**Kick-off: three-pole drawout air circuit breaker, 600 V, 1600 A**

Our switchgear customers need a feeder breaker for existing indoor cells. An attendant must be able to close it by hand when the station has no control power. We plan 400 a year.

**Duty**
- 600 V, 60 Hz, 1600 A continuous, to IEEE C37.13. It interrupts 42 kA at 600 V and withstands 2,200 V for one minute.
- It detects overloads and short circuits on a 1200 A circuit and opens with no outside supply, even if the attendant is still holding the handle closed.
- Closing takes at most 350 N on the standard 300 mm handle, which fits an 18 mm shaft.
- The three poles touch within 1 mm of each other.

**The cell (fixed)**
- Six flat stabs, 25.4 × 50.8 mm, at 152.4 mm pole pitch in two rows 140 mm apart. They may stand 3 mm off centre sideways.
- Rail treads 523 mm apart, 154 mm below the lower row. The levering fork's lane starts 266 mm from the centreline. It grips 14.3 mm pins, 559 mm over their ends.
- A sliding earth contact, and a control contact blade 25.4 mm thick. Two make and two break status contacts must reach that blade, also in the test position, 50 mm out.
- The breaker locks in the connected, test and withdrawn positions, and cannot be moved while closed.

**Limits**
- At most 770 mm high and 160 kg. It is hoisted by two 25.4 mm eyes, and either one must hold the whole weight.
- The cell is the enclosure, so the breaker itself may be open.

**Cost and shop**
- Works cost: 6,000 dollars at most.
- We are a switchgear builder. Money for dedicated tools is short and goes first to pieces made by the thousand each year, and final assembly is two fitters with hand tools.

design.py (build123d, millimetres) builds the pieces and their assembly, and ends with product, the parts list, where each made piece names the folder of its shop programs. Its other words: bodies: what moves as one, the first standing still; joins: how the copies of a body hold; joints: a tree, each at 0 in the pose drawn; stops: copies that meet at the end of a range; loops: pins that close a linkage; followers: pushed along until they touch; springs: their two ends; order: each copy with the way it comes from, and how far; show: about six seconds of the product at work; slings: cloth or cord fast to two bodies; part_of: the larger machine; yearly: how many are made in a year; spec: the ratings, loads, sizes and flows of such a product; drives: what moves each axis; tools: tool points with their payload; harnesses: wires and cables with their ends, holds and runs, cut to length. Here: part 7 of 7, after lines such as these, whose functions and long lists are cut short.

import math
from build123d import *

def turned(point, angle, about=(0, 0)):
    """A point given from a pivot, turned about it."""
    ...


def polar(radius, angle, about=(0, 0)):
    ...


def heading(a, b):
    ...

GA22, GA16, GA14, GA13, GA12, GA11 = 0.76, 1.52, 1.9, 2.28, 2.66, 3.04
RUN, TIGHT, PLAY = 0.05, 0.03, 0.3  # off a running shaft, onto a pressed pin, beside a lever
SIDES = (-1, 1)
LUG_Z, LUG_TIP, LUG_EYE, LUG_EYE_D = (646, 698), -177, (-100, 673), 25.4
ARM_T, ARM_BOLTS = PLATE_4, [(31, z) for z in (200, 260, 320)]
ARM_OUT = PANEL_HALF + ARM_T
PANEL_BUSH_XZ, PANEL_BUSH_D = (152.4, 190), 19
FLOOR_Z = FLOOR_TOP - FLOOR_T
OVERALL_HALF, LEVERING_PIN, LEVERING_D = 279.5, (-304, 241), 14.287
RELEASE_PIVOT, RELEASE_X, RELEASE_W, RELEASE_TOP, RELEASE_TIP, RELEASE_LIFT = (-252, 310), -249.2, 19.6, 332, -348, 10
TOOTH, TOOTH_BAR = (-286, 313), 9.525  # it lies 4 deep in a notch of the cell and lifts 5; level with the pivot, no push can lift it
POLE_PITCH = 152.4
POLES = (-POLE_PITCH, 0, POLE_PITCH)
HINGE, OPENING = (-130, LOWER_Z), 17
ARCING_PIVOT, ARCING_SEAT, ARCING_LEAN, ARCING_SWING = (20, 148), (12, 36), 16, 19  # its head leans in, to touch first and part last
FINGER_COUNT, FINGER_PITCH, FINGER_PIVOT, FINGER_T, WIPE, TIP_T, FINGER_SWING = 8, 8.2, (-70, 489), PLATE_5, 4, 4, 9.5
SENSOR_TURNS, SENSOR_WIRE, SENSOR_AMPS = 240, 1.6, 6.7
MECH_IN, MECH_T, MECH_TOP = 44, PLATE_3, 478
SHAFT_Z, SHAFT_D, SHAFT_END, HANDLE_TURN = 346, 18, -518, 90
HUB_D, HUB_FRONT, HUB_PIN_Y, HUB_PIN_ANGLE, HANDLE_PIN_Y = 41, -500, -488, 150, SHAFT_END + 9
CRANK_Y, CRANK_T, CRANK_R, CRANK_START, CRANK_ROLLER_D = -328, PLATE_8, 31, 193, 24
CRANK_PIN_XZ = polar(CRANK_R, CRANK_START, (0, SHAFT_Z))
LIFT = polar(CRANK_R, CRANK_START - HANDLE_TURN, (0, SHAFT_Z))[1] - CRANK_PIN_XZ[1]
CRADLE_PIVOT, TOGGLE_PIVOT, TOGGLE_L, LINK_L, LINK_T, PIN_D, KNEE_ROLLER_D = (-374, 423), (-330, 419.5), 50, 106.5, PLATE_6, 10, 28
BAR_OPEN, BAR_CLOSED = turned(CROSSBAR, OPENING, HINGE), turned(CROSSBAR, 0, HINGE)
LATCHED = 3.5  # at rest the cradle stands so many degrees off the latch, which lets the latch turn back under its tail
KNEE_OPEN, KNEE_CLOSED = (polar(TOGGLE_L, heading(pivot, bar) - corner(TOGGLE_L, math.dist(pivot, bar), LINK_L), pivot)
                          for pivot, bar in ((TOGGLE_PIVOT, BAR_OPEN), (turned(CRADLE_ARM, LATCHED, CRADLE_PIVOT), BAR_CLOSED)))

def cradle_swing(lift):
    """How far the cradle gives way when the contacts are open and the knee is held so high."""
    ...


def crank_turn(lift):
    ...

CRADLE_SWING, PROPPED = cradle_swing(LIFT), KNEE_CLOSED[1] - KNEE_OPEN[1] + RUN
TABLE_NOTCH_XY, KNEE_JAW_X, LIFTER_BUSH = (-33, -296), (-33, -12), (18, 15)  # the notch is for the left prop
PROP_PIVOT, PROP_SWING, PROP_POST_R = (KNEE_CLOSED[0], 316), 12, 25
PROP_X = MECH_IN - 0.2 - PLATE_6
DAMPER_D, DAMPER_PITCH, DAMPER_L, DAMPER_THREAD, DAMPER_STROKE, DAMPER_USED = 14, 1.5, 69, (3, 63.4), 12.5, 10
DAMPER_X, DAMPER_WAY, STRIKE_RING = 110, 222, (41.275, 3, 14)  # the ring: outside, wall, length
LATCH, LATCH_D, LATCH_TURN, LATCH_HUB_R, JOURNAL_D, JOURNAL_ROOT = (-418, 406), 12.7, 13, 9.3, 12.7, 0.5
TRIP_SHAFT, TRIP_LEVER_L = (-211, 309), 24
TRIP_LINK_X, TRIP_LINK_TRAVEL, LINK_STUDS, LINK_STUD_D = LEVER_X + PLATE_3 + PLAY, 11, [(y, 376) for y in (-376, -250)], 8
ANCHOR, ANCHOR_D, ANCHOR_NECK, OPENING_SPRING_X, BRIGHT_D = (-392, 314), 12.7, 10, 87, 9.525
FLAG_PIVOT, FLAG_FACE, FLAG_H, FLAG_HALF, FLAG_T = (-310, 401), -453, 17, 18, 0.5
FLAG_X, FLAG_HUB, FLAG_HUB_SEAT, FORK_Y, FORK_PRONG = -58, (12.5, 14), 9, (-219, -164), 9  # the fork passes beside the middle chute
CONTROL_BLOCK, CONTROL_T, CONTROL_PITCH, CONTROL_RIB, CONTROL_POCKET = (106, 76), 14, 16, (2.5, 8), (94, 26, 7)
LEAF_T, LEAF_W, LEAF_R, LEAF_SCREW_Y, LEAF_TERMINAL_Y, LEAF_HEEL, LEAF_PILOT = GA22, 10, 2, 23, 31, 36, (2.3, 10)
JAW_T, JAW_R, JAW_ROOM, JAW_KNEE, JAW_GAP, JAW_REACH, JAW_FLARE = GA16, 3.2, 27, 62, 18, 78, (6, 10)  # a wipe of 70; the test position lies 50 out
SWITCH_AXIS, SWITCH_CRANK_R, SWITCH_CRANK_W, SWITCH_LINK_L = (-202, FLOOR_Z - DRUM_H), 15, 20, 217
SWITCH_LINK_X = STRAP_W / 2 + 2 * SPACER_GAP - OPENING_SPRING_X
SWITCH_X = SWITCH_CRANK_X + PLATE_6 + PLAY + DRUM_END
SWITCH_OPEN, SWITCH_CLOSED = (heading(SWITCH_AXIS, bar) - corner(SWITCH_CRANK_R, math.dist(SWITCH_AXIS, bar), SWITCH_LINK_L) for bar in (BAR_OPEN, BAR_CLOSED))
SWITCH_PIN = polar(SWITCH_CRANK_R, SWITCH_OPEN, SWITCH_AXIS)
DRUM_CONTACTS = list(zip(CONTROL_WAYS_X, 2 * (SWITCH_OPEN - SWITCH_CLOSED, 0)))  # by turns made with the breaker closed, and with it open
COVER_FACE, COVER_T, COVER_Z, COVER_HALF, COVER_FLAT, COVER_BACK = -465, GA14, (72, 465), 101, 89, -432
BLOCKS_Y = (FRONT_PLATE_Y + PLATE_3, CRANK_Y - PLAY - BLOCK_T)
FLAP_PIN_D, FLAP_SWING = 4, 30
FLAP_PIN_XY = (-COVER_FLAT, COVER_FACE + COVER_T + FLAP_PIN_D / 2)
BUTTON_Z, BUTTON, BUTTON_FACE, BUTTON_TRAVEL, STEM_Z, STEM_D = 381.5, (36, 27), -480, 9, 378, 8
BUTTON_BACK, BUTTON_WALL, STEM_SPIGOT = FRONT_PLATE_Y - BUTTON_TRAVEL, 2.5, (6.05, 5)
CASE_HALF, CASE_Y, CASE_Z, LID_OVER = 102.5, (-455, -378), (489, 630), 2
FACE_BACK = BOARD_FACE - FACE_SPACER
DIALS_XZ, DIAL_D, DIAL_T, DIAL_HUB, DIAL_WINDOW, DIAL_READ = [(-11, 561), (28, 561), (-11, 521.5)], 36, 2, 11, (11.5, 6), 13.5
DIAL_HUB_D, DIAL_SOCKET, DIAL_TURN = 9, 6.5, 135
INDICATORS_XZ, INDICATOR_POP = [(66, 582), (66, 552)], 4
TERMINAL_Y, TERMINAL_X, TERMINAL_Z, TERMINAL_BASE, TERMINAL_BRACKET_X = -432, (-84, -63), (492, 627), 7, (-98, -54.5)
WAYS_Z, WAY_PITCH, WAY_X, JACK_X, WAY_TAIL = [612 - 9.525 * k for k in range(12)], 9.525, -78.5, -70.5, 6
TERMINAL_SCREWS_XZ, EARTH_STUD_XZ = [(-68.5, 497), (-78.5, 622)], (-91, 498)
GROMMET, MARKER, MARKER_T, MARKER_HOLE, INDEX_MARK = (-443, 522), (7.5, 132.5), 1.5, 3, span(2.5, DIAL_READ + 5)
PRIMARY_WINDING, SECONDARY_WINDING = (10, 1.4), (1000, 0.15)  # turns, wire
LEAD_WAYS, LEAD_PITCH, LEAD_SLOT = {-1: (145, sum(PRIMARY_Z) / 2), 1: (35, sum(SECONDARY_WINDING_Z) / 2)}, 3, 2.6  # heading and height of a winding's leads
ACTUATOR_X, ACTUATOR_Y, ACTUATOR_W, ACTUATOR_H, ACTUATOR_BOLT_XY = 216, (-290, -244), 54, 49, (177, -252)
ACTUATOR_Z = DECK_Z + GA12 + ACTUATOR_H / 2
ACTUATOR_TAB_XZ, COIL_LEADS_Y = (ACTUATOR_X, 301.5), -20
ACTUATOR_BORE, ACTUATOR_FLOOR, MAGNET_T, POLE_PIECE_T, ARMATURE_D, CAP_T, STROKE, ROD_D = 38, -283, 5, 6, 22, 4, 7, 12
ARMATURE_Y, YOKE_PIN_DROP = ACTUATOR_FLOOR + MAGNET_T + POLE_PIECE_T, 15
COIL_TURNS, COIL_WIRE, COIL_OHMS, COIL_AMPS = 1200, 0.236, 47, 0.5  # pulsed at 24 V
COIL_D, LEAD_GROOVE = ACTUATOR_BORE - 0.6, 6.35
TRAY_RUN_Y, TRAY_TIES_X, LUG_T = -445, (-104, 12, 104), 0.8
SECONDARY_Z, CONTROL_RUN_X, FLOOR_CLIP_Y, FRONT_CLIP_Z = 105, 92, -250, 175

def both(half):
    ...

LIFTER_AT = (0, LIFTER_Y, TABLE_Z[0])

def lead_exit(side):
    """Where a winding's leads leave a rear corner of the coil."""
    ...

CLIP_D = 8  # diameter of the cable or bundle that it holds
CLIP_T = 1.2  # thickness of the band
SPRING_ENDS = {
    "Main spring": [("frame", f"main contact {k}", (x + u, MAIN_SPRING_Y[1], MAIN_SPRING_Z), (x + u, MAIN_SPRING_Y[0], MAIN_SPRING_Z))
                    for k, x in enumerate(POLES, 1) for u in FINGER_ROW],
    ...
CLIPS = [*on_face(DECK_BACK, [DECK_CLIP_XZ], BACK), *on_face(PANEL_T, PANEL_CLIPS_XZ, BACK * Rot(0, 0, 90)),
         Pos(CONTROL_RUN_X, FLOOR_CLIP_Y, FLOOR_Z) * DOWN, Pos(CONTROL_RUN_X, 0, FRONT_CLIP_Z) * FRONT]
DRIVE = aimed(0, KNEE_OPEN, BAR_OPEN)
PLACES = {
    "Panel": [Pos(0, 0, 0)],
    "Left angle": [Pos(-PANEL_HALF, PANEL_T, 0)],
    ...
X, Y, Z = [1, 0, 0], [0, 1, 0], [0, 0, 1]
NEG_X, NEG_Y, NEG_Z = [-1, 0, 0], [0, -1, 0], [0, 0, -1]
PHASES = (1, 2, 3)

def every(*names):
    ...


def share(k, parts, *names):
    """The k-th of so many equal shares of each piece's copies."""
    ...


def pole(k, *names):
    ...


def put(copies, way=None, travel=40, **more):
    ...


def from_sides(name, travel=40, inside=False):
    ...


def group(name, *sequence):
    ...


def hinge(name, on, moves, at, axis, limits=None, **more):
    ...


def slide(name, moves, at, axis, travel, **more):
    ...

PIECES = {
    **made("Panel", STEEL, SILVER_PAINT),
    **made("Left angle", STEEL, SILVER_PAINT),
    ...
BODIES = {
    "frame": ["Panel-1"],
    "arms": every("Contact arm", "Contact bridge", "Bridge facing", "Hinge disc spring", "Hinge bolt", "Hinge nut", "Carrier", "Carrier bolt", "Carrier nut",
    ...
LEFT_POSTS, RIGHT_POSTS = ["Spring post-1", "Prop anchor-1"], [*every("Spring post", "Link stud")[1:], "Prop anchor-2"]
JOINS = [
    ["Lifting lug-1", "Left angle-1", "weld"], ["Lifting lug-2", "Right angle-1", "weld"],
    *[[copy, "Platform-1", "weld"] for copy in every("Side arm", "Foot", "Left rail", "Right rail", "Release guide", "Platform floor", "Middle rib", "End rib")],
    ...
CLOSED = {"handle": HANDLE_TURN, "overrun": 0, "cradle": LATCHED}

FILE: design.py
JOINTS = [
    hinge("handle", "frame", "closing shaft", (0, BLOCKS_Y[1], SHAFT_Z), Y, [0, HANDLE_TURN], after={"overrun": 0, "cradle": 0}),
    # The crank stays up on the props while the shaft returns between its dogs
    hinge("overrun", "closing shaft", "crank", (0, CRANK_Y, SHAFT_Z), Y, [0, HANDLE_TURN], after={"handle": 0, "cradle": 0}),
    slide("lifter", "lifter", LIFTER_AT, Z, LIFT + PLAY),
    # The cradle is not set by hand: the toggle's load swings it once button, actuator or drawout latch has turned the latch
    hinge("cradle", "frame", "cradle", (0, *CRADLE_PIVOT), X, [0, CRADLE_SWING], after={"handle": HANDLE_TURN, "overrun": 0, "button": BUTTON_TRAVEL}),
    hinge("toggle", "cradle", "toggle", (0, *TOGGLE_PIVOT), X),
    hinge("knee", "toggle", "drive link", (0, *KNEE_OPEN), X),
    hinge("contacts", "frame", "arms", (0, *HINGE), NEG_X),
    *[hinge(f"prop {k}", "frame", f"prop {k}", (x, *PROP_PIVOT), NEG_X, [0, PROP_SWING]) for k, x in enumerate(both(PROP_X), 1)],
    *[hinge(f"latch roller {k}", "cradle", f"latch roller {k}", place.position, X) for k, place in enumerate(PLACES["Latch roller"], 1)],
    *[hinge(f"main wipe {k}", "frame", f"main contact {k}", (x, *FINGER_PIVOT), X, [0, FINGER_SWING]) for k, x in zip(PHASES, POLES)],
    *[hinge(f"arcing wipe {k}", "arms", f"arcing contact {k}", (x, *turned(ARCING_PIVOT, OPENING, HINGE)), X, [0, ARCING_SWING]) for k, x in zip(PHASES, POLES)],
    hinge("flag", "frame", "flag", (FLAG_X, *FLAG_PIVOT), X),
    *[slide(f"damper {k}", f"damper rod {k}", place.position, list(Plane(place).z_dir), DAMPER_USED) for k, place in enumerate(PLACES["Damper"], 1)],
    hinge("switch link", "arms", "switch link", (SWITCH_LINK_X, *BAR_OPEN), X),
    hinge("auxiliary switch", "frame", "switch drum", (SWITCH_X, *SWITCH_AXIS), X),
    slide("button", "button", (0, BUTTON_BACK, STEM_Z), Y, BUTTON_TRAVEL),
    hinge("latch", "frame", "latch", (0, *LATCH), X, [0, 24]),
    slide("trip link", "trip link", (TRIP_LINK_X, *LINK_STUDS[0]), Y, TRIP_LINK_TRAVEL),
    hinge("trip bar", "frame", "trip bar", (0, *TRIP_SHAFT), NEG_X, [0, 24]),
    slide("actuator", "plunger", (ACTUATOR_X, ARMATURE_Y, ACTUATOR_Z), Y, STROKE, after=CLOSED),
    hinge("drawout latch", "frame", "release lever", (RELEASE_X, *RELEASE_PIVOT), NEG_X, [0, RELEASE_LIFT]),
    hinge("cover flap", "frame", "flap", (*FLAP_PIN_XY, COVER_Z[1]), Z, [0, FLAP_SWING], holds_by="hand"),  # it swings freely between its stops
    *[hinge(f"roller {k}", "frame", f"roller {k}", place.position, X) for k, place in enumerate(PLACES["Roller"], 1)],
    *[hinge(f"dial {k}", "frame", f"dial {k}", (x, FACE_BACK, z), Y, [-DIAL_TURN, DIAL_TURN], holds_by=[f"Potentiometer-{k}", f"Potentiometer shaft-{k}"])
      for k, (x, z) in enumerate(DIALS_XZ, 1)],
    *[slide(f"indicator {k}", f"indicator {k}", (x, FACE_BACK, z), NEG_Y, INDICATOR_POP) for k, (x, z) in enumerate(INDICATORS_XZ, 1)],
]

LOOPS = [{"between": ["lifter", "crank"], "type": "slot", "at": [CRANK_PIN_XZ[0], CRANK_Y + CRANK_T + 5, CRANK_PIN_XZ[1]], "axis": Y, "along": X},
         {"between": ["lifter", "toggle"], "type": "slot", "at": [sum(KNEE_JAW_X) / 2, *KNEE_OPEN], "axis": X, "along": Y},
         {"between": ["drive link", "arms"], "at": [0, *BAR_OPEN], "axis": X},
         {"between": ["flag", "arms"], "type": "slot", "at": [FLAG_X - GA13 / 2, *BAR_OPEN], "axis": X, "along": Y},
         {"between": ["switch link", "switch drum"], "at": [SWITCH_LINK_X + LINK_T / 2, *SWITCH_PIN], "axis": X}]

FOLLOWERS = [
    *[{"joint": f"prop {k}", "between": [f"Prop-{k}", f"Knee roller-{k}"], "toward": -1} for k in (1, 2)],
    *[{"joint": f"main wipe {k}", "between": [pole(k, name)[0] for name in ("Main tip", "Bridge facing")], "toward": -1} for k in PHASES],
    *[{"joint": f"arcing wipe {k}", "between": [f"Moving arcing tip-{k}", f"Fixed arcing tip-{k}"], "toward": -1} for k in PHASES],
    *[{"joint": f"damper {k}", "between": [f"Damper rod-{k}", f"Strike ring-{k}"], "toward": 1} for k in (1, 2)],
    {"joint": "trip bar", "between": ["Trip bar-1", "Striker-1", "Interlock screw-1"], "toward": -1},
    {"joint": "trip link", "between": ["Trip link-1", "Link pin-1"], "toward": -1},
    {"joint": "latch", "between": ["Trip latch-1", "Button stem-1", "Trip link-1", "Latch roller-1"], "toward": -1},
]

STOPS = [{"joint": joint, "at": at, "between": [a, b]} for joint, at, a, b in (
    ("handle", 0, "Stop collar-1", "Stop pin-1"), ("handle", HANDLE_TURN, "Stop collar-1", "Stop pin-1"),
    ("overrun", 0, "Crank-1", "Crank pin-1"), ("overrun", HANDLE_TURN, "Crank-1", "Crank pin-1"),
    ("cradle", 0, "Cradle-1", "Cross pin-1"), ("cradle", CRADLE_SWING, "Carrier-2", "Buffer-1"),
    ("button", 0, "Button clip-1", "Front block-1"), ("button", BUTTON_TRAVEL, "Trip button-1", "Front plate-1"),
    ("actuator", 0, "Plunger-1", "Pole piece-1"), ("actuator", STROKE, "Plunger-1", "Actuator cap-1"),
    ("drawout latch", 0, "Interlock screw-1", "Release guide-1"), ("drawout latch", RELEASE_LIFT, "Interlock screw-1", "Release guide-1"),
    ("cover flap", 0, "Flap lug-2", "Front cover-1"), ("cover flap", FLAP_SWING, "Flap lug-2", "Front cover-1"))]


def tripped(lift):
    return {"handle": 0, "overrun": round(crank_turn(lift), 3), "cradle": round(cradle_swing(lift), 3)}


SHOW = [{"move": {"dial 1": 45, "dial 2": -75, "dial 3": 105}, "seconds": 0.6},
        {"move": CLOSED, "seconds": 1.5},
        {"move": {**tripped(PROPPED), "cradle": LATCHED}, "seconds": 0.7},
        {"move": {"actuator": STROKE, "indicator 2": INDICATOR_POP}, "seconds": 0.4},
        {"move": {**tripped(PROPPED), "cradle": 24}, "seconds": 0.3, "steady": True},
        {"move": {**tripped(PROPPED), "actuator": 0}, "seconds": 0.2, "steady": True},
        {"move": {"button": BUTTON_TRAVEL, "drawout latch": RELEASE_LIFT, "cover flap": FLAP_SWING}, "seconds": 0.8},
        *[{"move": tripped(PROPPED * k / 6), "seconds": 0.2, "steady": True} for k in range(5, -1, -1)],
        {"move": {"button": 0, "drawout latch": 0, "cover flap": 0, "indicator 2": 0, "dial 1": 0, "dial 2": 0, "dial 3": 0}, "seconds": 0.9}]


def pole_steps(k):
    def of(*names):
        return pole(k, *names)

    fingers = [group(finger.lower(), put(finger), put(tip, NEG_Y)) for finger, tip in zip(of("Main finger"), of("Main tip"))]
    studs = [group(f"lower stud {k}", put(of("Lower stud")), *map(put, of("Stud cleat"), (NEG_X, X))),
             group(f"upper stud {k}", put(of("Upper stud")), put(of("Contact head"), NEG_Y))]
    ahead, below = [0, *polar(1, 180 + OPENING)], [0, *polar(1, 270 + OPENING)]
    return [
        *fingers, *studs,
        group(f"horn {k}", put(of("Arc horn")), put(of("Fixed arcing tip"), NEG_Y)),
        group(f"arcing finger {k}", put(of("Arcing finger")), put(of("Moving arcing tip"), Y), put(of("Arcing shunt"), X), *map(put, of("Arcing bush"), (NEG_X, X))),
        group(f"carrier {k}", put(of("Carrier")), put(of("Follow insert"), ahead, 60), put(of("Follow pad"), [0, *polar(1, OPENING)])),
        group(f"arm {k}", put(of("Contact bridge")), *[put(copy, Y) for copy in of("Bridge facing")], put(of("Contact arm"), ahead, 80),
              put(of("Arcing spring"), ahead, 80), put(f"@arcing finger {k}", ahead, 100),
              put(of("Shunt washer"), below), put(of("Shunt screw"), below), put(f"@carrier {k}", ahead, 60),
              put(of("Carrier bolt", "Arcing bolt"), NEG_X, 70), put(of("Carrier nut", "Arcing nut"), X), put(of("Follow screw"), ahead, 70)),
        group(f"pole {k}", put(of("Pole base")), put(of("Base insert"), Y), put(of("Chute insert", "Cleat insert"), NEG_Y),
              *[put(f"@{stud['group']}", NEG_Y, 300) for stud in studs], put(of("Cleat screw"), NEG_Y, 180),
              put(of("Head washer"), NEG_Y, 60), put(of("Head screw"), NEG_Y, 90),
              put(f"@horn {k}", NEG_Y, 80), put(of("Horn washer"), path=[[0, 0, 10], [30, 0, 0], [0, -90, 0]]), put(of("Horn screw"), Z, 150),
              put(of("Main spring"), NEG_Y, 70), *[put(f"@{finger['group']}", X, 110) for finger in fingers],
              put(of("Finger cage"), NEG_Y, 80), put(of("Cage screw")[:2], NEG_X), put(of("Cage screw")[2:], X),
              put(f"@arm {k}", NEG_Y, 100),
              put(of("Hinge sleeve"), X, 60), *map(put, of("Hinge disc spring", "Hinge washer"), 2 * (NEG_X, X)),
              put(of("Hinge bolt"), NEG_X, 80), put(of("Hinge nut"), X)),
        put(f"@pole {k}", NEG_Y, 300), put(of("Base washer"), Y), put(of("Base bolt"), Y),
        group(f"hinge housing {k}", put(of("Hinge housing")), put(of("Housing insert"), Y), put(of("Guard insert"), NEG_Y),
              put(of("Pole guard"), NEG_Y), put(of("Guard screw"), NEG_Y)),
        put(f"@hinge housing {k}", NEG_Z, 120), put(of("Housing washer"), Y), put(of("Housing bolt"), Y),
        group(f"sensor {k}", put(of("Sensor core")), put(of("Sensor winding"), in_place="wound"), put(of("Sensor lead"), NEG_Z), put(of("Sensor terminal"), Y),
              put(of("Sensor body"), in_place="poured"), put(of("Sensor terminal screw"), Y)),
        put(f"@sensor {k}", Y, 260), put(of("Sensor washer"), Y), put(of("Sensor screw"), Y, 110),
    ]


def cluster_steps(k):
    sides = [(s, 2 * k + (s - 1) // 2) for s in SIDES]
    return [group(f"cluster {k}", put(f"Cluster frame-{k}"), *[put(finger, path=[[s * 4.4, 0, 0], [0, 70, 0]]) for s, n in sides for finger in share(n, 12, "Cluster finger")],
                  put(share(k, 6, "Cluster spring"), Y, 90)),
            put(f"@cluster {k}", Y, 70), put(share(k, 6, "Cluster bush"), Y, 80), put(share(k, 6, "Cluster screw"), Y, 80)]


def chute_steps(k):
    return [group(f"splitter pack {k}", put(pole(k, "Left liner")), put(pole(k, "Splitter plate", "Cooler plate", "End baffle"), X), put(pole(k, "Right liner"), X)),
            group(f"chute {k}", put(pole(k, "Chute shell")), put(f"@splitter pack {k}", Z, 130)),
            put(f"@chute {k}", path=[[0, -2, 0], [0, 0, 230]]), put(pole(k, "Chute screw"), NEG_Y, 200)]


FRAME_STEPS = [
    put("Panel-1"),
    group("left upright", put("Left angle-1"), put("Lifting lug-1", NEG_X)), put("@left upright", NEG_X, 60),
    group("right upright", put("Right angle-1"), put("Lifting lug-2", X)), put("@right upright", X, 60),
    put(every("Angle bolt"), NEG_Y), put("Earth washer-1", NEG_Y), put("Earth bolt-1", NEG_Y, 50), put("Earth shoe-1", Y),
    put(every("Angle washer"), Y), put(every("Angle nut"), Y), put(every("Panel grommet"), Y),
]

BRACE_STEPS = [
    *[group(f"barrier {k}", put(f"Phase barrier-{k}"), put(share(k, 2, "Barrier insert"), Y)) for k in (1, 2)],
    put("@barrier 1", NEG_Y, 240), put("@barrier 2", NEG_Y, 240), put(every("Barrier screw"), Y),
    put(every("Brace post"), Y, 260), put(share(1, 2, "Brace screw"), NEG_Y, 220),
    put("Stud brace-1", Y, 100), put(every("Brace washer"), Y, 80), put(share(2, 2, "Brace screw"), Y, 80),
]

PLATFORM_STEPS = [
    *[group(f"side arm {k}", put(f"Side arm-{k}"), put(f"Levering pin-{k}", way)) for k, way in ((1, NEG_X), (2, X))],
    group("platform", put("Platform-1"), put(every("Middle rib", "End rib"), NEG_Z, 90), put(every("Backing bar"), NEG_Z, 90), put("Platform floor-1", NEG_Z),
          put("@side arm 1", NEG_X), put("@side arm 2", X), put("Foot-1", NEG_Z, 80), put("Left rail-1", NEG_X), put("Right rail-1", X),
          put("Release cheek-1", Z), put("Release block-1", Z), put("Release post-1", Z), put("Release guide-1", Z, 60),
          put(every("Maker plate", "Rating plate"), NEG_Y), put(every("Plate rivet", "Plate screw"), NEG_Y)),
    put("@platform", NEG_Y, 400), *from_sides("Arm dowel"), *from_sides("Arm bolt washer"), *from_sides("Arm bolt"),
    *from_sides("Arm washer", 20, inside=True), *from_sides("Arm nut", 20, inside=True),
    group("release lever", put("Release lever-1"), put("Release tooth-1", NEG_Z)),
    put("Release spring-1", NEG_X), put("@release lever", NEG_Y, 200), put("Release pivot-1", NEG_X), put("Release nut-1", X, 10),
    put("Interlock nut-1", Z), put("Interlock screw-1", NEG_X, 60),
]

MECHANISM_STEPS = [
    group("front bearing", put("Front block-1"), put("Shaft bush-1", NEG_Y), put("Stop pin-1", Y)),
    group("rear bearing", put("Rear block-1"), put("Shaft bush-2", NEG_Y)),
    group("crank", put("Crank-1"), put("Crank post-1", NEG_Y), put("Crank shim-1", Y), put("Crank roller-1", Y), put("Crank stud-1", Y)),
    group("lifter guide", put("Lifter guide-1"), *map(put, every("Lifter bush"), (NEG_Z, Z))),
    group("lifter", put("Lifter rod-1"), put("Lifter table-1", Z), put("Crank jaw-1", X, 90), put(share(1, 2, "Jaw screw"), X),
          put("Knee jaw-1", Y, 60), put(share(2, 2, "Jaw screw"), Y), put("@lifter guide", NEG_Z, 150), put("Lifter clip-1", NEG_X)),
    group("drive link", put("Knee eye-1"), *[put(copy, list(Plane(DRIVE).y_dir)) for copy in every("Link locknut", "Link adjuster", "Drive link")],
          put("Link screw-1", list(Plane(DRIVE).z_dir))),
    group("cradle", put("Cradle-1"), put(every("Cradle bush", "Toggle bush"), X), put("Cradle post-1", NEG_X), put("Roller pin-1", X),
          *[put(share(k, 2, "Latch roller", "Latch roller ring"), way) for k, way in ((1, NEG_X), (2, X))], put(every("Roller pin clip"), Z)),
    group("toggle", put("Knee pin-1"), put("@drive link", X, 60), *from_sides("Toggle link", 60), *from_sides("Knee roller"),
          put("@cradle", NEG_Y, 60), put("Toggle pin-1", X), put(every("Toggle clip"), Z)),
    group("latch", put("Latch shaft-1"), put("Trip latch-1", X, 80), put("Latch pin-1", NEG_Y),
          *[put(share(k, 2, "Latch bearing", "Latch bearing ring"), way) for k, way in ((1, NEG_X), (2, X))]),
    *[group(f"prop {k}", put(f"Prop-{k}"), put(f"Prop post-{k}", way)) for k, way in ((1, NEG_X), (2, X))],
    group("right plate", put("Right plate-1"), put("Mechanism foot-2", X), put(RIGHT_POSTS, X, 50),
          put("@prop 2", NEG_X), put("Prop stud-2", NEG_X), put("Prop nut-2", X)),
    group("flag", put("Flag lever-1"), put("Flag hub-1", X), put("Open flag-1", NEG_Y), put("Closed flag-1", NEG_Y)),
    group("button", put("Trip button-1"), put("Button stem-1", Y), put("Button spring-1", Y, 60)),
    group("trip bar", put("Trip bar-1"), put(every("Trip ear", "Trip lever", "End ear"), Y), put("Link pin-1", X)),
    group("mechanism", put("Left plate-1"), put("Mechanism foot-1", NEG_X), put(LEFT_POSTS, NEG_X, 50),
          put("@front bearing", X), put("@rear bearing", X), put(share(1, 2, "Block bolt"), NEG_X),
          put("Stop collar-1", Y), put("Closing shaft-1", NEG_Y, 220), put("Collar pin-1", X, 70), put("Handle post-1", [1, 0, 1], 70),
          put("@crank", Y, 50), put("Crank pin-1", Z), put("@prop 1", X), put("Prop stud-1", X), put("Prop nut-1", NEG_X),
          put("@lifter", X, 110), put(share(1, 2, "Guide bolt"), NEG_X),
          put(every("Cross pin", "Cradle pin", "Buffer pin"), X, 100), put(share(1, 2, "Cross pin screw"), NEG_X), put("@latch", X, 110), put(every("Buffer"), X, 100),
          put("Cradle spacer-1", X, 100), put("@toggle", X, 110), put("Cradle spacer-2", X, 60), put("Latch post-1", Z), put("@right plate", X, 110),
          put(share(2, 2, "Block bolt", "Guide bolt", "Cross pin screw"), X), put("Trip link-1", X), put(every("Link clip"), Z),
          put("@trip bar", NEG_Z, 70), put("Trip shaft-1", path=[[125, 0, 0], [0, 80, 0]]), put(every("Trip shaft clip"), NEG_Z),
          put("@flag", NEG_X, 90), put("Flag pin-1", NEG_X), put("Anchor rod-1", X, 200), put(every("Anchor clip"), NEG_Z),
          put(every("Handle spring", "Crank spring"), Z, 120), put(every("Cradle spring", "Latch spring"), Z), *from_sides("Prop spring"),
          put("Front plate-1", NEG_Y, 80), put(every("Front plate screw"), NEG_Y), put("@button", NEG_Y, 70), put("Button clip-1", NEG_X, 20)),
    put("@mechanism", path=[[0, -28, 0], [0, 0, 250]]), put(every("Mechanism washer"), NEG_Z, 90), put(every("Mechanism bolt"), NEG_Z, 110),
    put(every("Mechanism dowel"), Z, 220),
    put("Trip steady-1", NEG_Z, 120), put("Link pin-2", X, 60), put(every("Steady screw"), Y),
    group("crossbar", put("Crossbar sleeve-1"), put("Crossbar core-1", X, 420), put("Crossbar head-1", NEG_X), put("Crossbar plug-1", X)),
    *[group(f"strike ring {k}", put(f"Outer spacer-{k}"), put(f"Strike ring-{k}", X)) for k in (1, 2)],
    put("Link spacer-1", path=[[-32, 0, 0], [0, 0, 150]]), put(every("Spring strap"), Z, 150), put("Switch link-1", Z, 300),
    *[put(copy, [0, *polar(1, 90 + OPENING)], 150) for copy in ("@strike ring 1", "@strike ring 2", "Inner spacer-1")],
    put("@crossbar", NEG_X, 450), put(every("Crossbar pin"), [0, *polar(1, 90 + OPENING)], 60),
    *[put(every(name), [0, *polar(1, heading(BAR_OPEN, ANCHOR) + turn)]) for name, turn in (("Strap screw", -90), ("Strap nut", 90))], put(every("Opening spring"), Z),
    *[group(f"damper {k}", put(f"Damper post-{k}"), *[put(share(k, 2, *names), [0, *polar(-1, DAMPER_WAY)], 60) for names in (("Damper", "Damper rod"), ("Damper nut",))])
      for k in (1, 2)],
    put("@damper 1", NEG_Y, 160), put("@damper 2", NEG_Y, 160), put(every("Damper washer"), NEG_Z, 90), put(every("Damper bolt"), NEG_Z, 100),
]

ACTUATOR_STEPS = [
    group("trip coil", put("Bobbin-1"), put("Trip coil-1", in_place="wound")),
    group("yoke", put("Actuator yoke-1"), put("Striker-1", Y), put("Reset finger-1", Y), put(every("Yoke rivet"), NEG_Y)),
    group("actuator cap", put("Actuator cap-1"), put(every("Rod bush", "Yoke pin"), Y)),
    group("plunger", put("Plunger rod-1"), put("Plunger-1", NEG_Y)),
    group("actuator", put("Actuator body-1"), put("Tail bush-1", Y, 60), put("Magnet-1", Y, 60), put("Pole piece-1", Y, 60), put("@trip coil", Y, 60),
          put("Plunger spring-1", Y, 60), put("@plunger", Y, 60), put("@actuator cap", Y), put("@yoke", Y), put("Yoke screw-1", Y),
          put("Actuator base-1", NEG_Z), put("Tab screw-1", NEG_Y)),
    put("@actuator", NEG_Y, 120), put(every("Actuator screw"), NEG_Z, 100), put("Actuator washer-1", Z), put("Actuator bolt-1", Z),
    *[put(copy, path=[[0, 0, -20], [25, 0, 0], [0, 0, -80]]) for copy in every("Bonding washer", "Actuator nut")],
]

CONTROL_STEPS = [
    *[group(name, put(f"Control block-{k}"), put(share(k, 2, "Control insert"), way), put(every(finger), way), put(share(k, 2, "Finger screw"), way, 80),
            put(share(k, 2, "Control terminal screw"), way, 80))
      for k, name, finger, way in ((1, "switch block", "Switch finger", NEG_Z), (2, "secondary contacts", "Secondary finger", Y))],
    *[group(f"drum bearing {k}", put(f"Drum bracket-{k}"), put(f"Drum bush-{k}", way)) for k, way in ((1, X), (2, NEG_X))],
    group("drum", put("Switch drum-1"), *[put(copy, [0, *polar(1, angle)]) for copy, (_, angle) in zip(every("Drum contact"), DRUM_CONTACTS)],
          put("@drum bearing 1", NEG_X), put("@drum bearing 2", X), put("Switch crank-1", NEG_X), put("Drum pin-1", [0, *polar(1, SWITCH_OPEN - 90)])),
    put("@switch block", NEG_Z, 80), put("@drum", NEG_Z, 80), put(share(1, 2, "Control block screw"), NEG_Z, 80), put("Switch stud-1", NEG_X),
    put("@secondary contacts", Y), put(share(2, 2, "Control block screw"), Y, 80),
]

ROLLER_STEPS = [*from_sides("Roller"), *from_sides("Roller stud"), *from_sides("Roller washer", inside=True), *from_sides("Roller nut", inside=True)]

TRIP_UNIT_STEPS = [
    *[group(f"setting {k}", put([f"Potentiometer-{k}", f"Potentiometer shaft-{k}"]), put(f"Dial-{k}", NEG_Y)) for k in (1, 2, 3)],
    group("trip board", put("Trip board-1"), *[put(f"@setting {k}", NEG_Y) for k in (1, 2, 3)]),
    group("faceplate", put("Faceplate-1"), *[put([f"Indicator-{k}", f"Indicator button-{k}"], NEG_Y) for k in (1, 2)], put(every("Indicator nut"), Y)),
    *[group(f"transformer {k}", put(f"Coil former-{k}"), *[put(copy, in_place="wound") for copy in pole(k, "Primary winding", "Secondary winding", "Coil wrap")],
            put(f"Transformer core-{k}", in_place="laced")) for k in PHASES],
    group("transformer bracket", put("Transformer bracket-1"), put(every("Board standoff"), Y)),
    group("terminal bracket", put("Terminal bracket-1"), put(every("Strip nut"), Y)),
    group("trip unit", put("Case lid-1"), put(every("Case foot"), NEG_Z), put("@terminal bracket", Z), put("@transformer bracket", Z),
          put("Case lid-2", Z), put("Trip case-1", Y, 100), put("Case grommet-1", NEG_X), put("Earth stud-1", Y, 80), put("Earth nut-1", NEG_Y),
          *[put(copy, path=[[0, 6, 0], [0, 0, -12], [0, 50, 0]]) for k in PHASES[::-1] for copy in (f"@transformer {k}", f"Core clamp-{k}")],
          put(every("Transformer screw"), NEG_Y, 90),
          put(every("Terminal strip", "Marker strip"), NEG_Y), put(every("Strip screw", "Terminal screw"), NEG_Y),
          put(every("Board post"), NEG_Y, 90), put(every("Post screw"), Y), put("@trip board", NEG_Y, 60), put(every("Face spacer"), NEG_Y),
          put("@faceplate", NEG_Y), put(every("Face screw"), NEG_Y), put("Hatch cover-1", Y), put(every("Hatch screw"), Y)),
    put("Tray-1", Z), put("@trip unit", Z), put(every("Tray washer"), NEG_Z, 20), put(every("Tray bolt"), NEG_Z, 20),
]

CLIP_STEPS = [put([f"{name}-{k}" for k in copies], way) for copies, way in (((5,), NEG_Y), ((4,), NEG_Z), ((1, 2, 3), Y)) for name in ("Cable clip", "Clip screw")]

COVER_STEPS = [
    group("cover", put("Front cover-1"), put("Flap pin-1", Z, 420), put("Flap lug-1", NEG_Z), put("Flap lug-2", Z), put("Cover flap-1", NEG_X),
          put("Caution plate-1", NEG_Y)),
    group("escutcheon", put("Escutcheon-1"), put("Button guard-1", NEG_Y)),
    put("@cover", NEG_Y, 100), put("@escutcheon", NEG_Y, 80), put(every("Cover washer"), NEG_Y), put(every("Cover screw"), NEG_Y), put("Handle hub-1", NEG_Y, 70),
    put("Hub pin-1", [math.sin(math.radians(HUB_PIN_ANGLE)), 0, math.cos(math.radians(HUB_PIN_ANGLE))], 50),
]


# Electrics. Main circuit: 600 V, 1600 A from the cell's upper stabs through cluster, stud, fingers, blades, hinge, stud and cluster to its lower stabs.
# Trip circuit, which needs no supply: the three sensors in star give 5 A at 1200 A to ways 1 to 3 of the trip unit, with their common on way 4.
# Ways 6 and 7 pulse the actuator's coil with 24 V, 0.5 A. A white wire bonds the trip unit to the actuator's base.
# Earth: toothed washers bond that base and the mechanism to the platform, its side arms to the uprights, and the panel to the earth bolt.
# The faces between arms and uprights are masked from paint, as is the seat of the tinned earth shoe, which wipes the cell's earth bar.
def ring(on, size, at, out, row):
    return {"on": on, "by": f"ring M{size}", "at": list(at), "out": out, "row": row}


def clipped(k, way):
    return {"by": f"Cable clip-{k}", "at": list((CLIPS[k - 1] * Pos(0, 0, CLIP_D / 2 + CLIP_T)).position), "along": way}


def wrapped(*via):
    return {"via": list(via), "cover": "white spiral"}


def tied(*via):
    return {"via": list(via), "cover": "ties"}


USED_WAYS, PHASE_COLOURS, TRAY_RUN_Z = (1, 2, 3, 4, 6, 7), ("white", "red", "blue"), MECH_TOP - 5.2
SENSOR_ENDS = [f"{phase}{k}" for phase in "abc" for k in (1, 2)]
HARNESS = {
    "name": "Trip harness", "after": "Clip screw-1",
    "ends": {
        **{f"way{k}": ring("Terminal strip-1", 3, (WAY_X, TERMINAL_Y - TERMINAL_BASE, WAYS_Z[k - 1]), NEG_X, NEG_Y) for k in USED_WAYS},
        "case": ring("Earth stud-1", 4, (EARTH_STUD_XZ[0], TERMINAL_Y, EARTH_STUD_XZ[1]), Z, NEG_Y),
        "frame": ring("Tab screw-1", 4, (ACTUATOR_X, ACTUATOR_Y[0] - GA12, ACTUATOR_TAB_XZ[1]), [-0.8, 0, 0.6], NEG_Y),
        "coil": {"on": "Trip coil-1", "by": "lead", "at": [ACTUATOR_X, ACTUATOR_Y[1] + COIL_LEADS_Y, ACTUATOR_Z + COIL_D / 2], "out": Z, "row": X, "pitch": 2.5},
        **{end: ring(f"Sensor terminal-{k}", 4, place.position, NEG_Z, Y) for k, (end, place) in enumerate(zip(SENSOR_ENDS, PLACES["Sensor terminal"]), 1)},
    },
    "holds": {
        "fan": {"at": [-CASE_HALF + 4, *GROMMET], "along": NEG_X},
        **{f"tie{k}": {"tie": "Tray-1", "at": [x, TRAY_RUN_Y, TRAY_RUN_Z], "along": X} for k, x in enumerate(TRAY_TIES_X, 1)},
        "branch": {"at": [208, -322, 346], "along": [-0.15, 0.3, -0.95]},
        "clip1": clipped(1, NEG_Z), "clip2": clipped(2, NEG_X), "clip3": clipped(3, NEG_X),
        "c": {"at": [POLE_PITCH, 35, PANEL_BUSH_XZ[1]], "along": Y},
        **{phase: {"at": [x + 35, 20, PANEL_BUSH_XZ[1]], "along": NEG_X} for phase, x in zip("ab", POLES)},
    },
    "runs": [
        *[{"via": [f"way{k}", 0, [-98, -441, WAYS_Z[k - 1] - 9], [-90, -449, GROMMET[1] + 14], "fan"], "dressed": True} for k in USED_WAYS],
        ["case", 19, "fan"],
        wrapped("fan", 88, [-122, -443, 513], [-133, -444, 493], [-124, -445, 477], "tie1", 116.3, "tie2", 92.3, "tie3"),
        wrapped("tie3", 217, [136, -434, 471], [154, -412, 454], [168, -385, 424], [188, -360, 399], [206, -338, 372], "branch"),
        ["branch", 70, [214, -290, 352], "coil"],
        ["branch", 80, [192, -316, 343], [182, -312, 335], [194, -302, 317], "frame"],
        wrapped("branch", 197, [197, -318, 318], [178, -322, 300], [160, -318, 296], [152, -290, 296], [152, -242, 297], [152, -227, 280], "clip1",
                321, [152, -190, 200], [152, -30, 190], "c"),
        wrapped("c", 105, [125, 50, 190], "clip2", 37, "b"), wrapped("b", 115, "clip3", 44, "a"),
        *[[end[0], 90 if end[0] == "c" else 115, end] for end in SENSOR_ENDS],
    ],
    "wires": [
        *[[f"SENSE{k}", f"{phase}1.1", f"way{k}.1", f"AWG18 {colour}", SENSOR_AMPS] for k, phase, colour in zip(PHASES, "abc", PHASE_COLOURS)],
        *[["STAR", f"{a}.1", f"{b}.1", "AWG18 orange", SENSOR_AMPS] for a, b in (("a2", "b2"), ("b2", "c2"), ("c2", "way4"))],
        ["TRIP+", "way6.1", "coil.1", "AWG18 red", COIL_AMPS], ["TRIP-", "way7.1", "coil.2", "AWG18 black", COIL_AMPS],
        ["FRAME", "case.1", "frame.1", "AWG18 white"],
    ],
}


# Inside the trip unit: ways 1 to 4 feed the auxiliary transformers in star, their secondaries feed the board,
# and the board pulses ways 6 and 7 and one of the two indicators. The star point is earthed once, so the sensors' open terminals stay near the case's potential
def tail(way):
    return {f"tail{way}": {"on": "Terminal strip-1", "by": "solder", "at": [WAY_X, TERMINAL_Y + WAY_TAIL, WAYS_Z[way - 1]], "out": Y, "row": X}}


def leads(on, at, out, row):
    return {"on": on, "by": "lead", "at": list(at), "out": out, "row": row, "pitch": LEAD_PITCH}


def windings(name, side):
    exits = [Plane(place * lead_exit(side).location) for place in PLACES[name]]
    return {f"t{k}": leads(copy, way.origin, list(way.z_dir), Z) for k, copy, way in zip(PHASES[::-1], every(name), exits)}


AUXILIARY_AMPS = SENSOR_AMPS * PRIMARY_WINDING[0] / SECONDARY_WINDING[0]
PRIMARY_LEADS = {
    "name": "Primary leads", "after": "Strip screw-1",
    "ends": {**tail(1), **tail(2), **tail(3), **tail(4), **windings("Primary winding", -1),
             "earth": ring("Earth stud-1", 4, (EARTH_STUD_XZ[0], TERMINAL_Y + GA16, EARTH_STUD_XZ[1]), Z, Y)},
    "holds": {"star": {"at": [-90, -402, 590], "along": Y}},
    "runs": [["star", length, end] for end, length in dict(tail1=37, tail2=31, tail3=28, tail4=29, t1=52, t2=50, t3=78, earth=92).items()],
    "wires": [*[[f"SENSE{k}", f"tail{k}.1", f"t{k}.1", f"AWG18 {colour}", SENSOR_AMPS] for k, colour in zip(PHASES, PHASE_COLOURS)],
              *[["STAR", "tail4.1", f"t{k}.2", "AWG18 orange", SENSOR_AMPS] for k in PHASES],
              ["PE", "tail4.2", "earth.1", "AWG18 green-yellow"]],  # STAR, PE and FRAME are one node, named by each wire's duty
}
BOARD_LEADS = {
    "name": "Board leads", "after": "Post screw-1",
    "ends": {"board": {"board": "Trip board-1", "ref": "J1"}, **windings("Secondary winding", 1), **tail(6), **tail(7)},
    "holds": {"fork": {"at": [-4, -388, 572], "along": NEG_X}, "trip": {"at": [-76, -404, 561], "along": NEG_Y}},
    "runs": [["board", 72, [8, -392, 595], "fork"], ["fork", 62, "t1"], ["fork", 34, "t2"], ["fork", 41, "t3"],
             ["fork", 87, [-42, -385, 563.5], "trip"], ["trip", 24, "tail6"], ["trip", 24, "tail7"]],
    "wires": [*[[f"{phase}{end}", f"t{k}.{end}", f"board.{2 * k + end - 2}", f"AWG24 {colour}", AUXILIARY_AMPS]
                for k, phase, colour in zip(PHASES, "ABC", PHASE_COLOURS) for end in (1, 2)],
              ["TRIP+", "board.7", "tail6.1", "AWG24 yellow", COIL_AMPS], ["TRIP-", "board.8", "tail7.1", "AWG24 black", COIL_AMPS]],
}
INDICATOR_LEADS = {
    "name": "Indicator leads", "after": "Face spacer-1",
    "ends": {"board": {"board": "Trip board-1", "ref": "J2"},
             **{f"i{k}": leads(f"Indicator-{k}", (x - 4, FACE_BACK + 11, z), NEG_X, Z) for k, (x, z) in enumerate(INDICATORS_XZ, 1)}},
    "holds": {"fork": {"at": [46, -438, 530], "along": Z}},
    "runs": [["board", 45, "fork"], ["fork", 68, "i1"], ["fork", 35, "i2"]],
    "wires": [wire for k, cause in enumerate(("OVERLOAD", "SHORT"), 1) for wire in (
        ["TRIP+", f"board.{2 * k - 1}", f"i{k}.1", "AWG24 yellow", 0.05], [cause, f"board.{2 * k}", f"i{k}.2", "AWG24 black", 0.05])],
}


# Control circuit: the cell's own supply, up to 250 V and 6 A, reads the breaker's state through two make and two break contacts.
# The switch's rear row of fingers is wired to the upper row of secondary contacts, its front row to the lower
def finger_end(name, k, t):
    seat = Plane(PLACES[name][k - 1])
    return ring(f"{name}-{k}", 4, seat.from_local_coords((0, LEAF_TERMINAL_Y, t)), list(seat.y_dir), list(seat.z_dir))


CONTROL_AMPS, CONTROL_WAYS, COMB = 6, range(1, 9), (48, 66)  # a row's wires meet so far from the middle of their block
COMB_LENGTHS = (90, 70, 54, 38)
CONTROL_HARNESS = {
    "name": "Control harness", "after": "Clip screw-4",
    "ends": {**{f"switch{k}": finger_end("Switch finger", k, LEAF_T) for k in CONTROL_WAYS},
             **{f"cell{k}": finger_end("Secondary finger", k, JAW_T) for k in CONTROL_WAYS}},
    "holds": {
        **{row: {"at": [SWITCH_X + COMB[0], SWITCH_AXIS[0] + s * COMB[1], FLOOR_Z - CONTROL_T], "along": X} for row, s in zip(("front", "rear"), SIDES)},
        "clip4": clipped(4, Y), "clip5": clipped(5, NEG_Z),
        "join": {"at": [CONTROL_RUN_X, -105, FLOOR_Z - CONTROL_T], "along": Y},
        "fork": {"at": [CONTROL_RUN_X, 22, SECONDARY_Z], "along": Y},
        **{row: {"at": [COMB[0], 28, SECONDARY_Z + s * COMB[1]], "along": NEG_X} for row, s in zip(("lower", "upper"), SIDES)},
    },
    "runs": [
        *[[f"switch{k}", length, "rear" if k < 5 else "front"] for k, length in zip(CONTROL_WAYS, COMB_LENGTHS * 2)],
        wrapped("front", 59, "clip4", 150, "join"), tied("rear", 61, "join"), tied("join", 125, "clip5", 120, [CONTROL_RUN_X, -28, SECONDARY_Z + 22], "fork"),
        tied("fork", 85, "upper"), tied("fork", 85, "lower"),
        *[["upper" if k < 5 else "lower", length, f"cell{k}"] for k, length in zip(CONTROL_WAYS, COMB_LENGTHS * 2)],
    ],
    "wires": [[f"AUX{k}", f"switch{k}.1", f"cell{k}.1", "AWG18 grey", CONTROL_AMPS] for k in CONTROL_WAYS],
}

product = {
    "name": "Low-voltage air circuit breaker, 3 poles, 1600 A, drawout",
    "yearly": 400,
    "part_of": "low-voltage switchgear",
    "pieces": PIECES,
    "bodies": BODIES,
    "joins": JOINS,
    "joints": JOINTS,
    "loops": LOOPS,
    "followers": FOLLOWERS,
    "stops": STOPS,
    "slings": [[f"Arcing shunt-{k}", "arms", f"arcing contact {k}"] for k in PHASES],
    "springs": [{"copy": copy, "from": [fixed, list(a)], "to": [moving, list(b)]}
                for name, ends in SPRING_ENDS.items() for copy, (fixed, moving, a, b) in zip(every(name), ends)],
    "order": [*FRAME_STEPS, *(step for k in PHASES for step in pole_steps(k)), *BRACE_STEPS, *(step for k in range(1, 7) for step in cluster_steps(k)), *PLATFORM_STEPS,
              *MECHANISM_STEPS, *ACTUATOR_STEPS, *CONTROL_STEPS, *ROLLER_STEPS, *(step for k in PHASES for step in chute_steps(k)), *TRIP_UNIT_STEPS,
              *CLIP_STEPS, *COVER_STEPS],
    "harnesses": [HARNESS, PRIMARY_LEADS, BOARD_LEADS, INDICATOR_LEADS, CONTROL_HARNESS],
    # The coil only lets the plunger go: the forces are its spring's, at the end and at the start of the stroke
    "drives": [{"joint": "actuator", "by": ["Actuator body-1", "Plunger-1"], "rated": 45, "peak": 73, "speed": 700, "brake": False}],
    "show": SHOW,
    "spec": {"volts": 600, "amps": 1600, "hz": 60, "ka": 42, "watts_lost": 330, "cooling": "AN", "ip": 0, "grams": 127000, "size": [559, 813, 686],
             "mates": [*[[copy, "flat stab 50.8x25.4"] for copy in every("Cluster frame")], ["Sensor body-2", "CT window 50.8x25.4"], ["Roller-1", "cell rail"],
                       ["Levering pin-1", "levering fork"], ["Earth shoe-1", "cell earth contact"], ["Closing shaft-1", "closing handle"],
                       ["Control block-2", "cell contact blade 25.4"]],
             "swap": {"pull": NEG_Y, "grip": "Levering pin-1", "release": "drawout latch", "live": False, "tools": True},
             # Each lug bears the whole weight, each levering pin the whole force of racking in, and the shaft 350 N on a handle 300 long; 65 N m close the breaker
             "loads": [{"on": "Lifting lug-2", "newtons": 1300, "way": Z, "at": [ARM_OUT - ARM_T / 2, LUG_EYE[0], LUG_EYE[1] + LUG_EYE_D / 2]},
                       {"on": "Levering pin-2", "newtons": 1500, "way": Y, "at": [OVERALL_HALF - LEVERING_D / 2, *LEVERING_PIN]},
                       {"on": "Release tooth-1", "newtons": 1500, "way": Y, "at": [TOOTH_BAR / 2 - OVERALL_HALF, TOOTH[0] - TOOTH_BAR / 2, RELEASE_PIVOT[1]]},
                       {"joint": "handle", "newton_metres": 105}],
             "work": [{"drive": "handle", "by": "arm", "out": "contacts", "travel": OPENING},
                      {"drive": "button", "by": "finger", "out": "latch", "travel": LATCH_TURN},
                      {"drive": "actuator", "by": "spring", "out": "latch", "travel": LATCH_TURN}]},
}
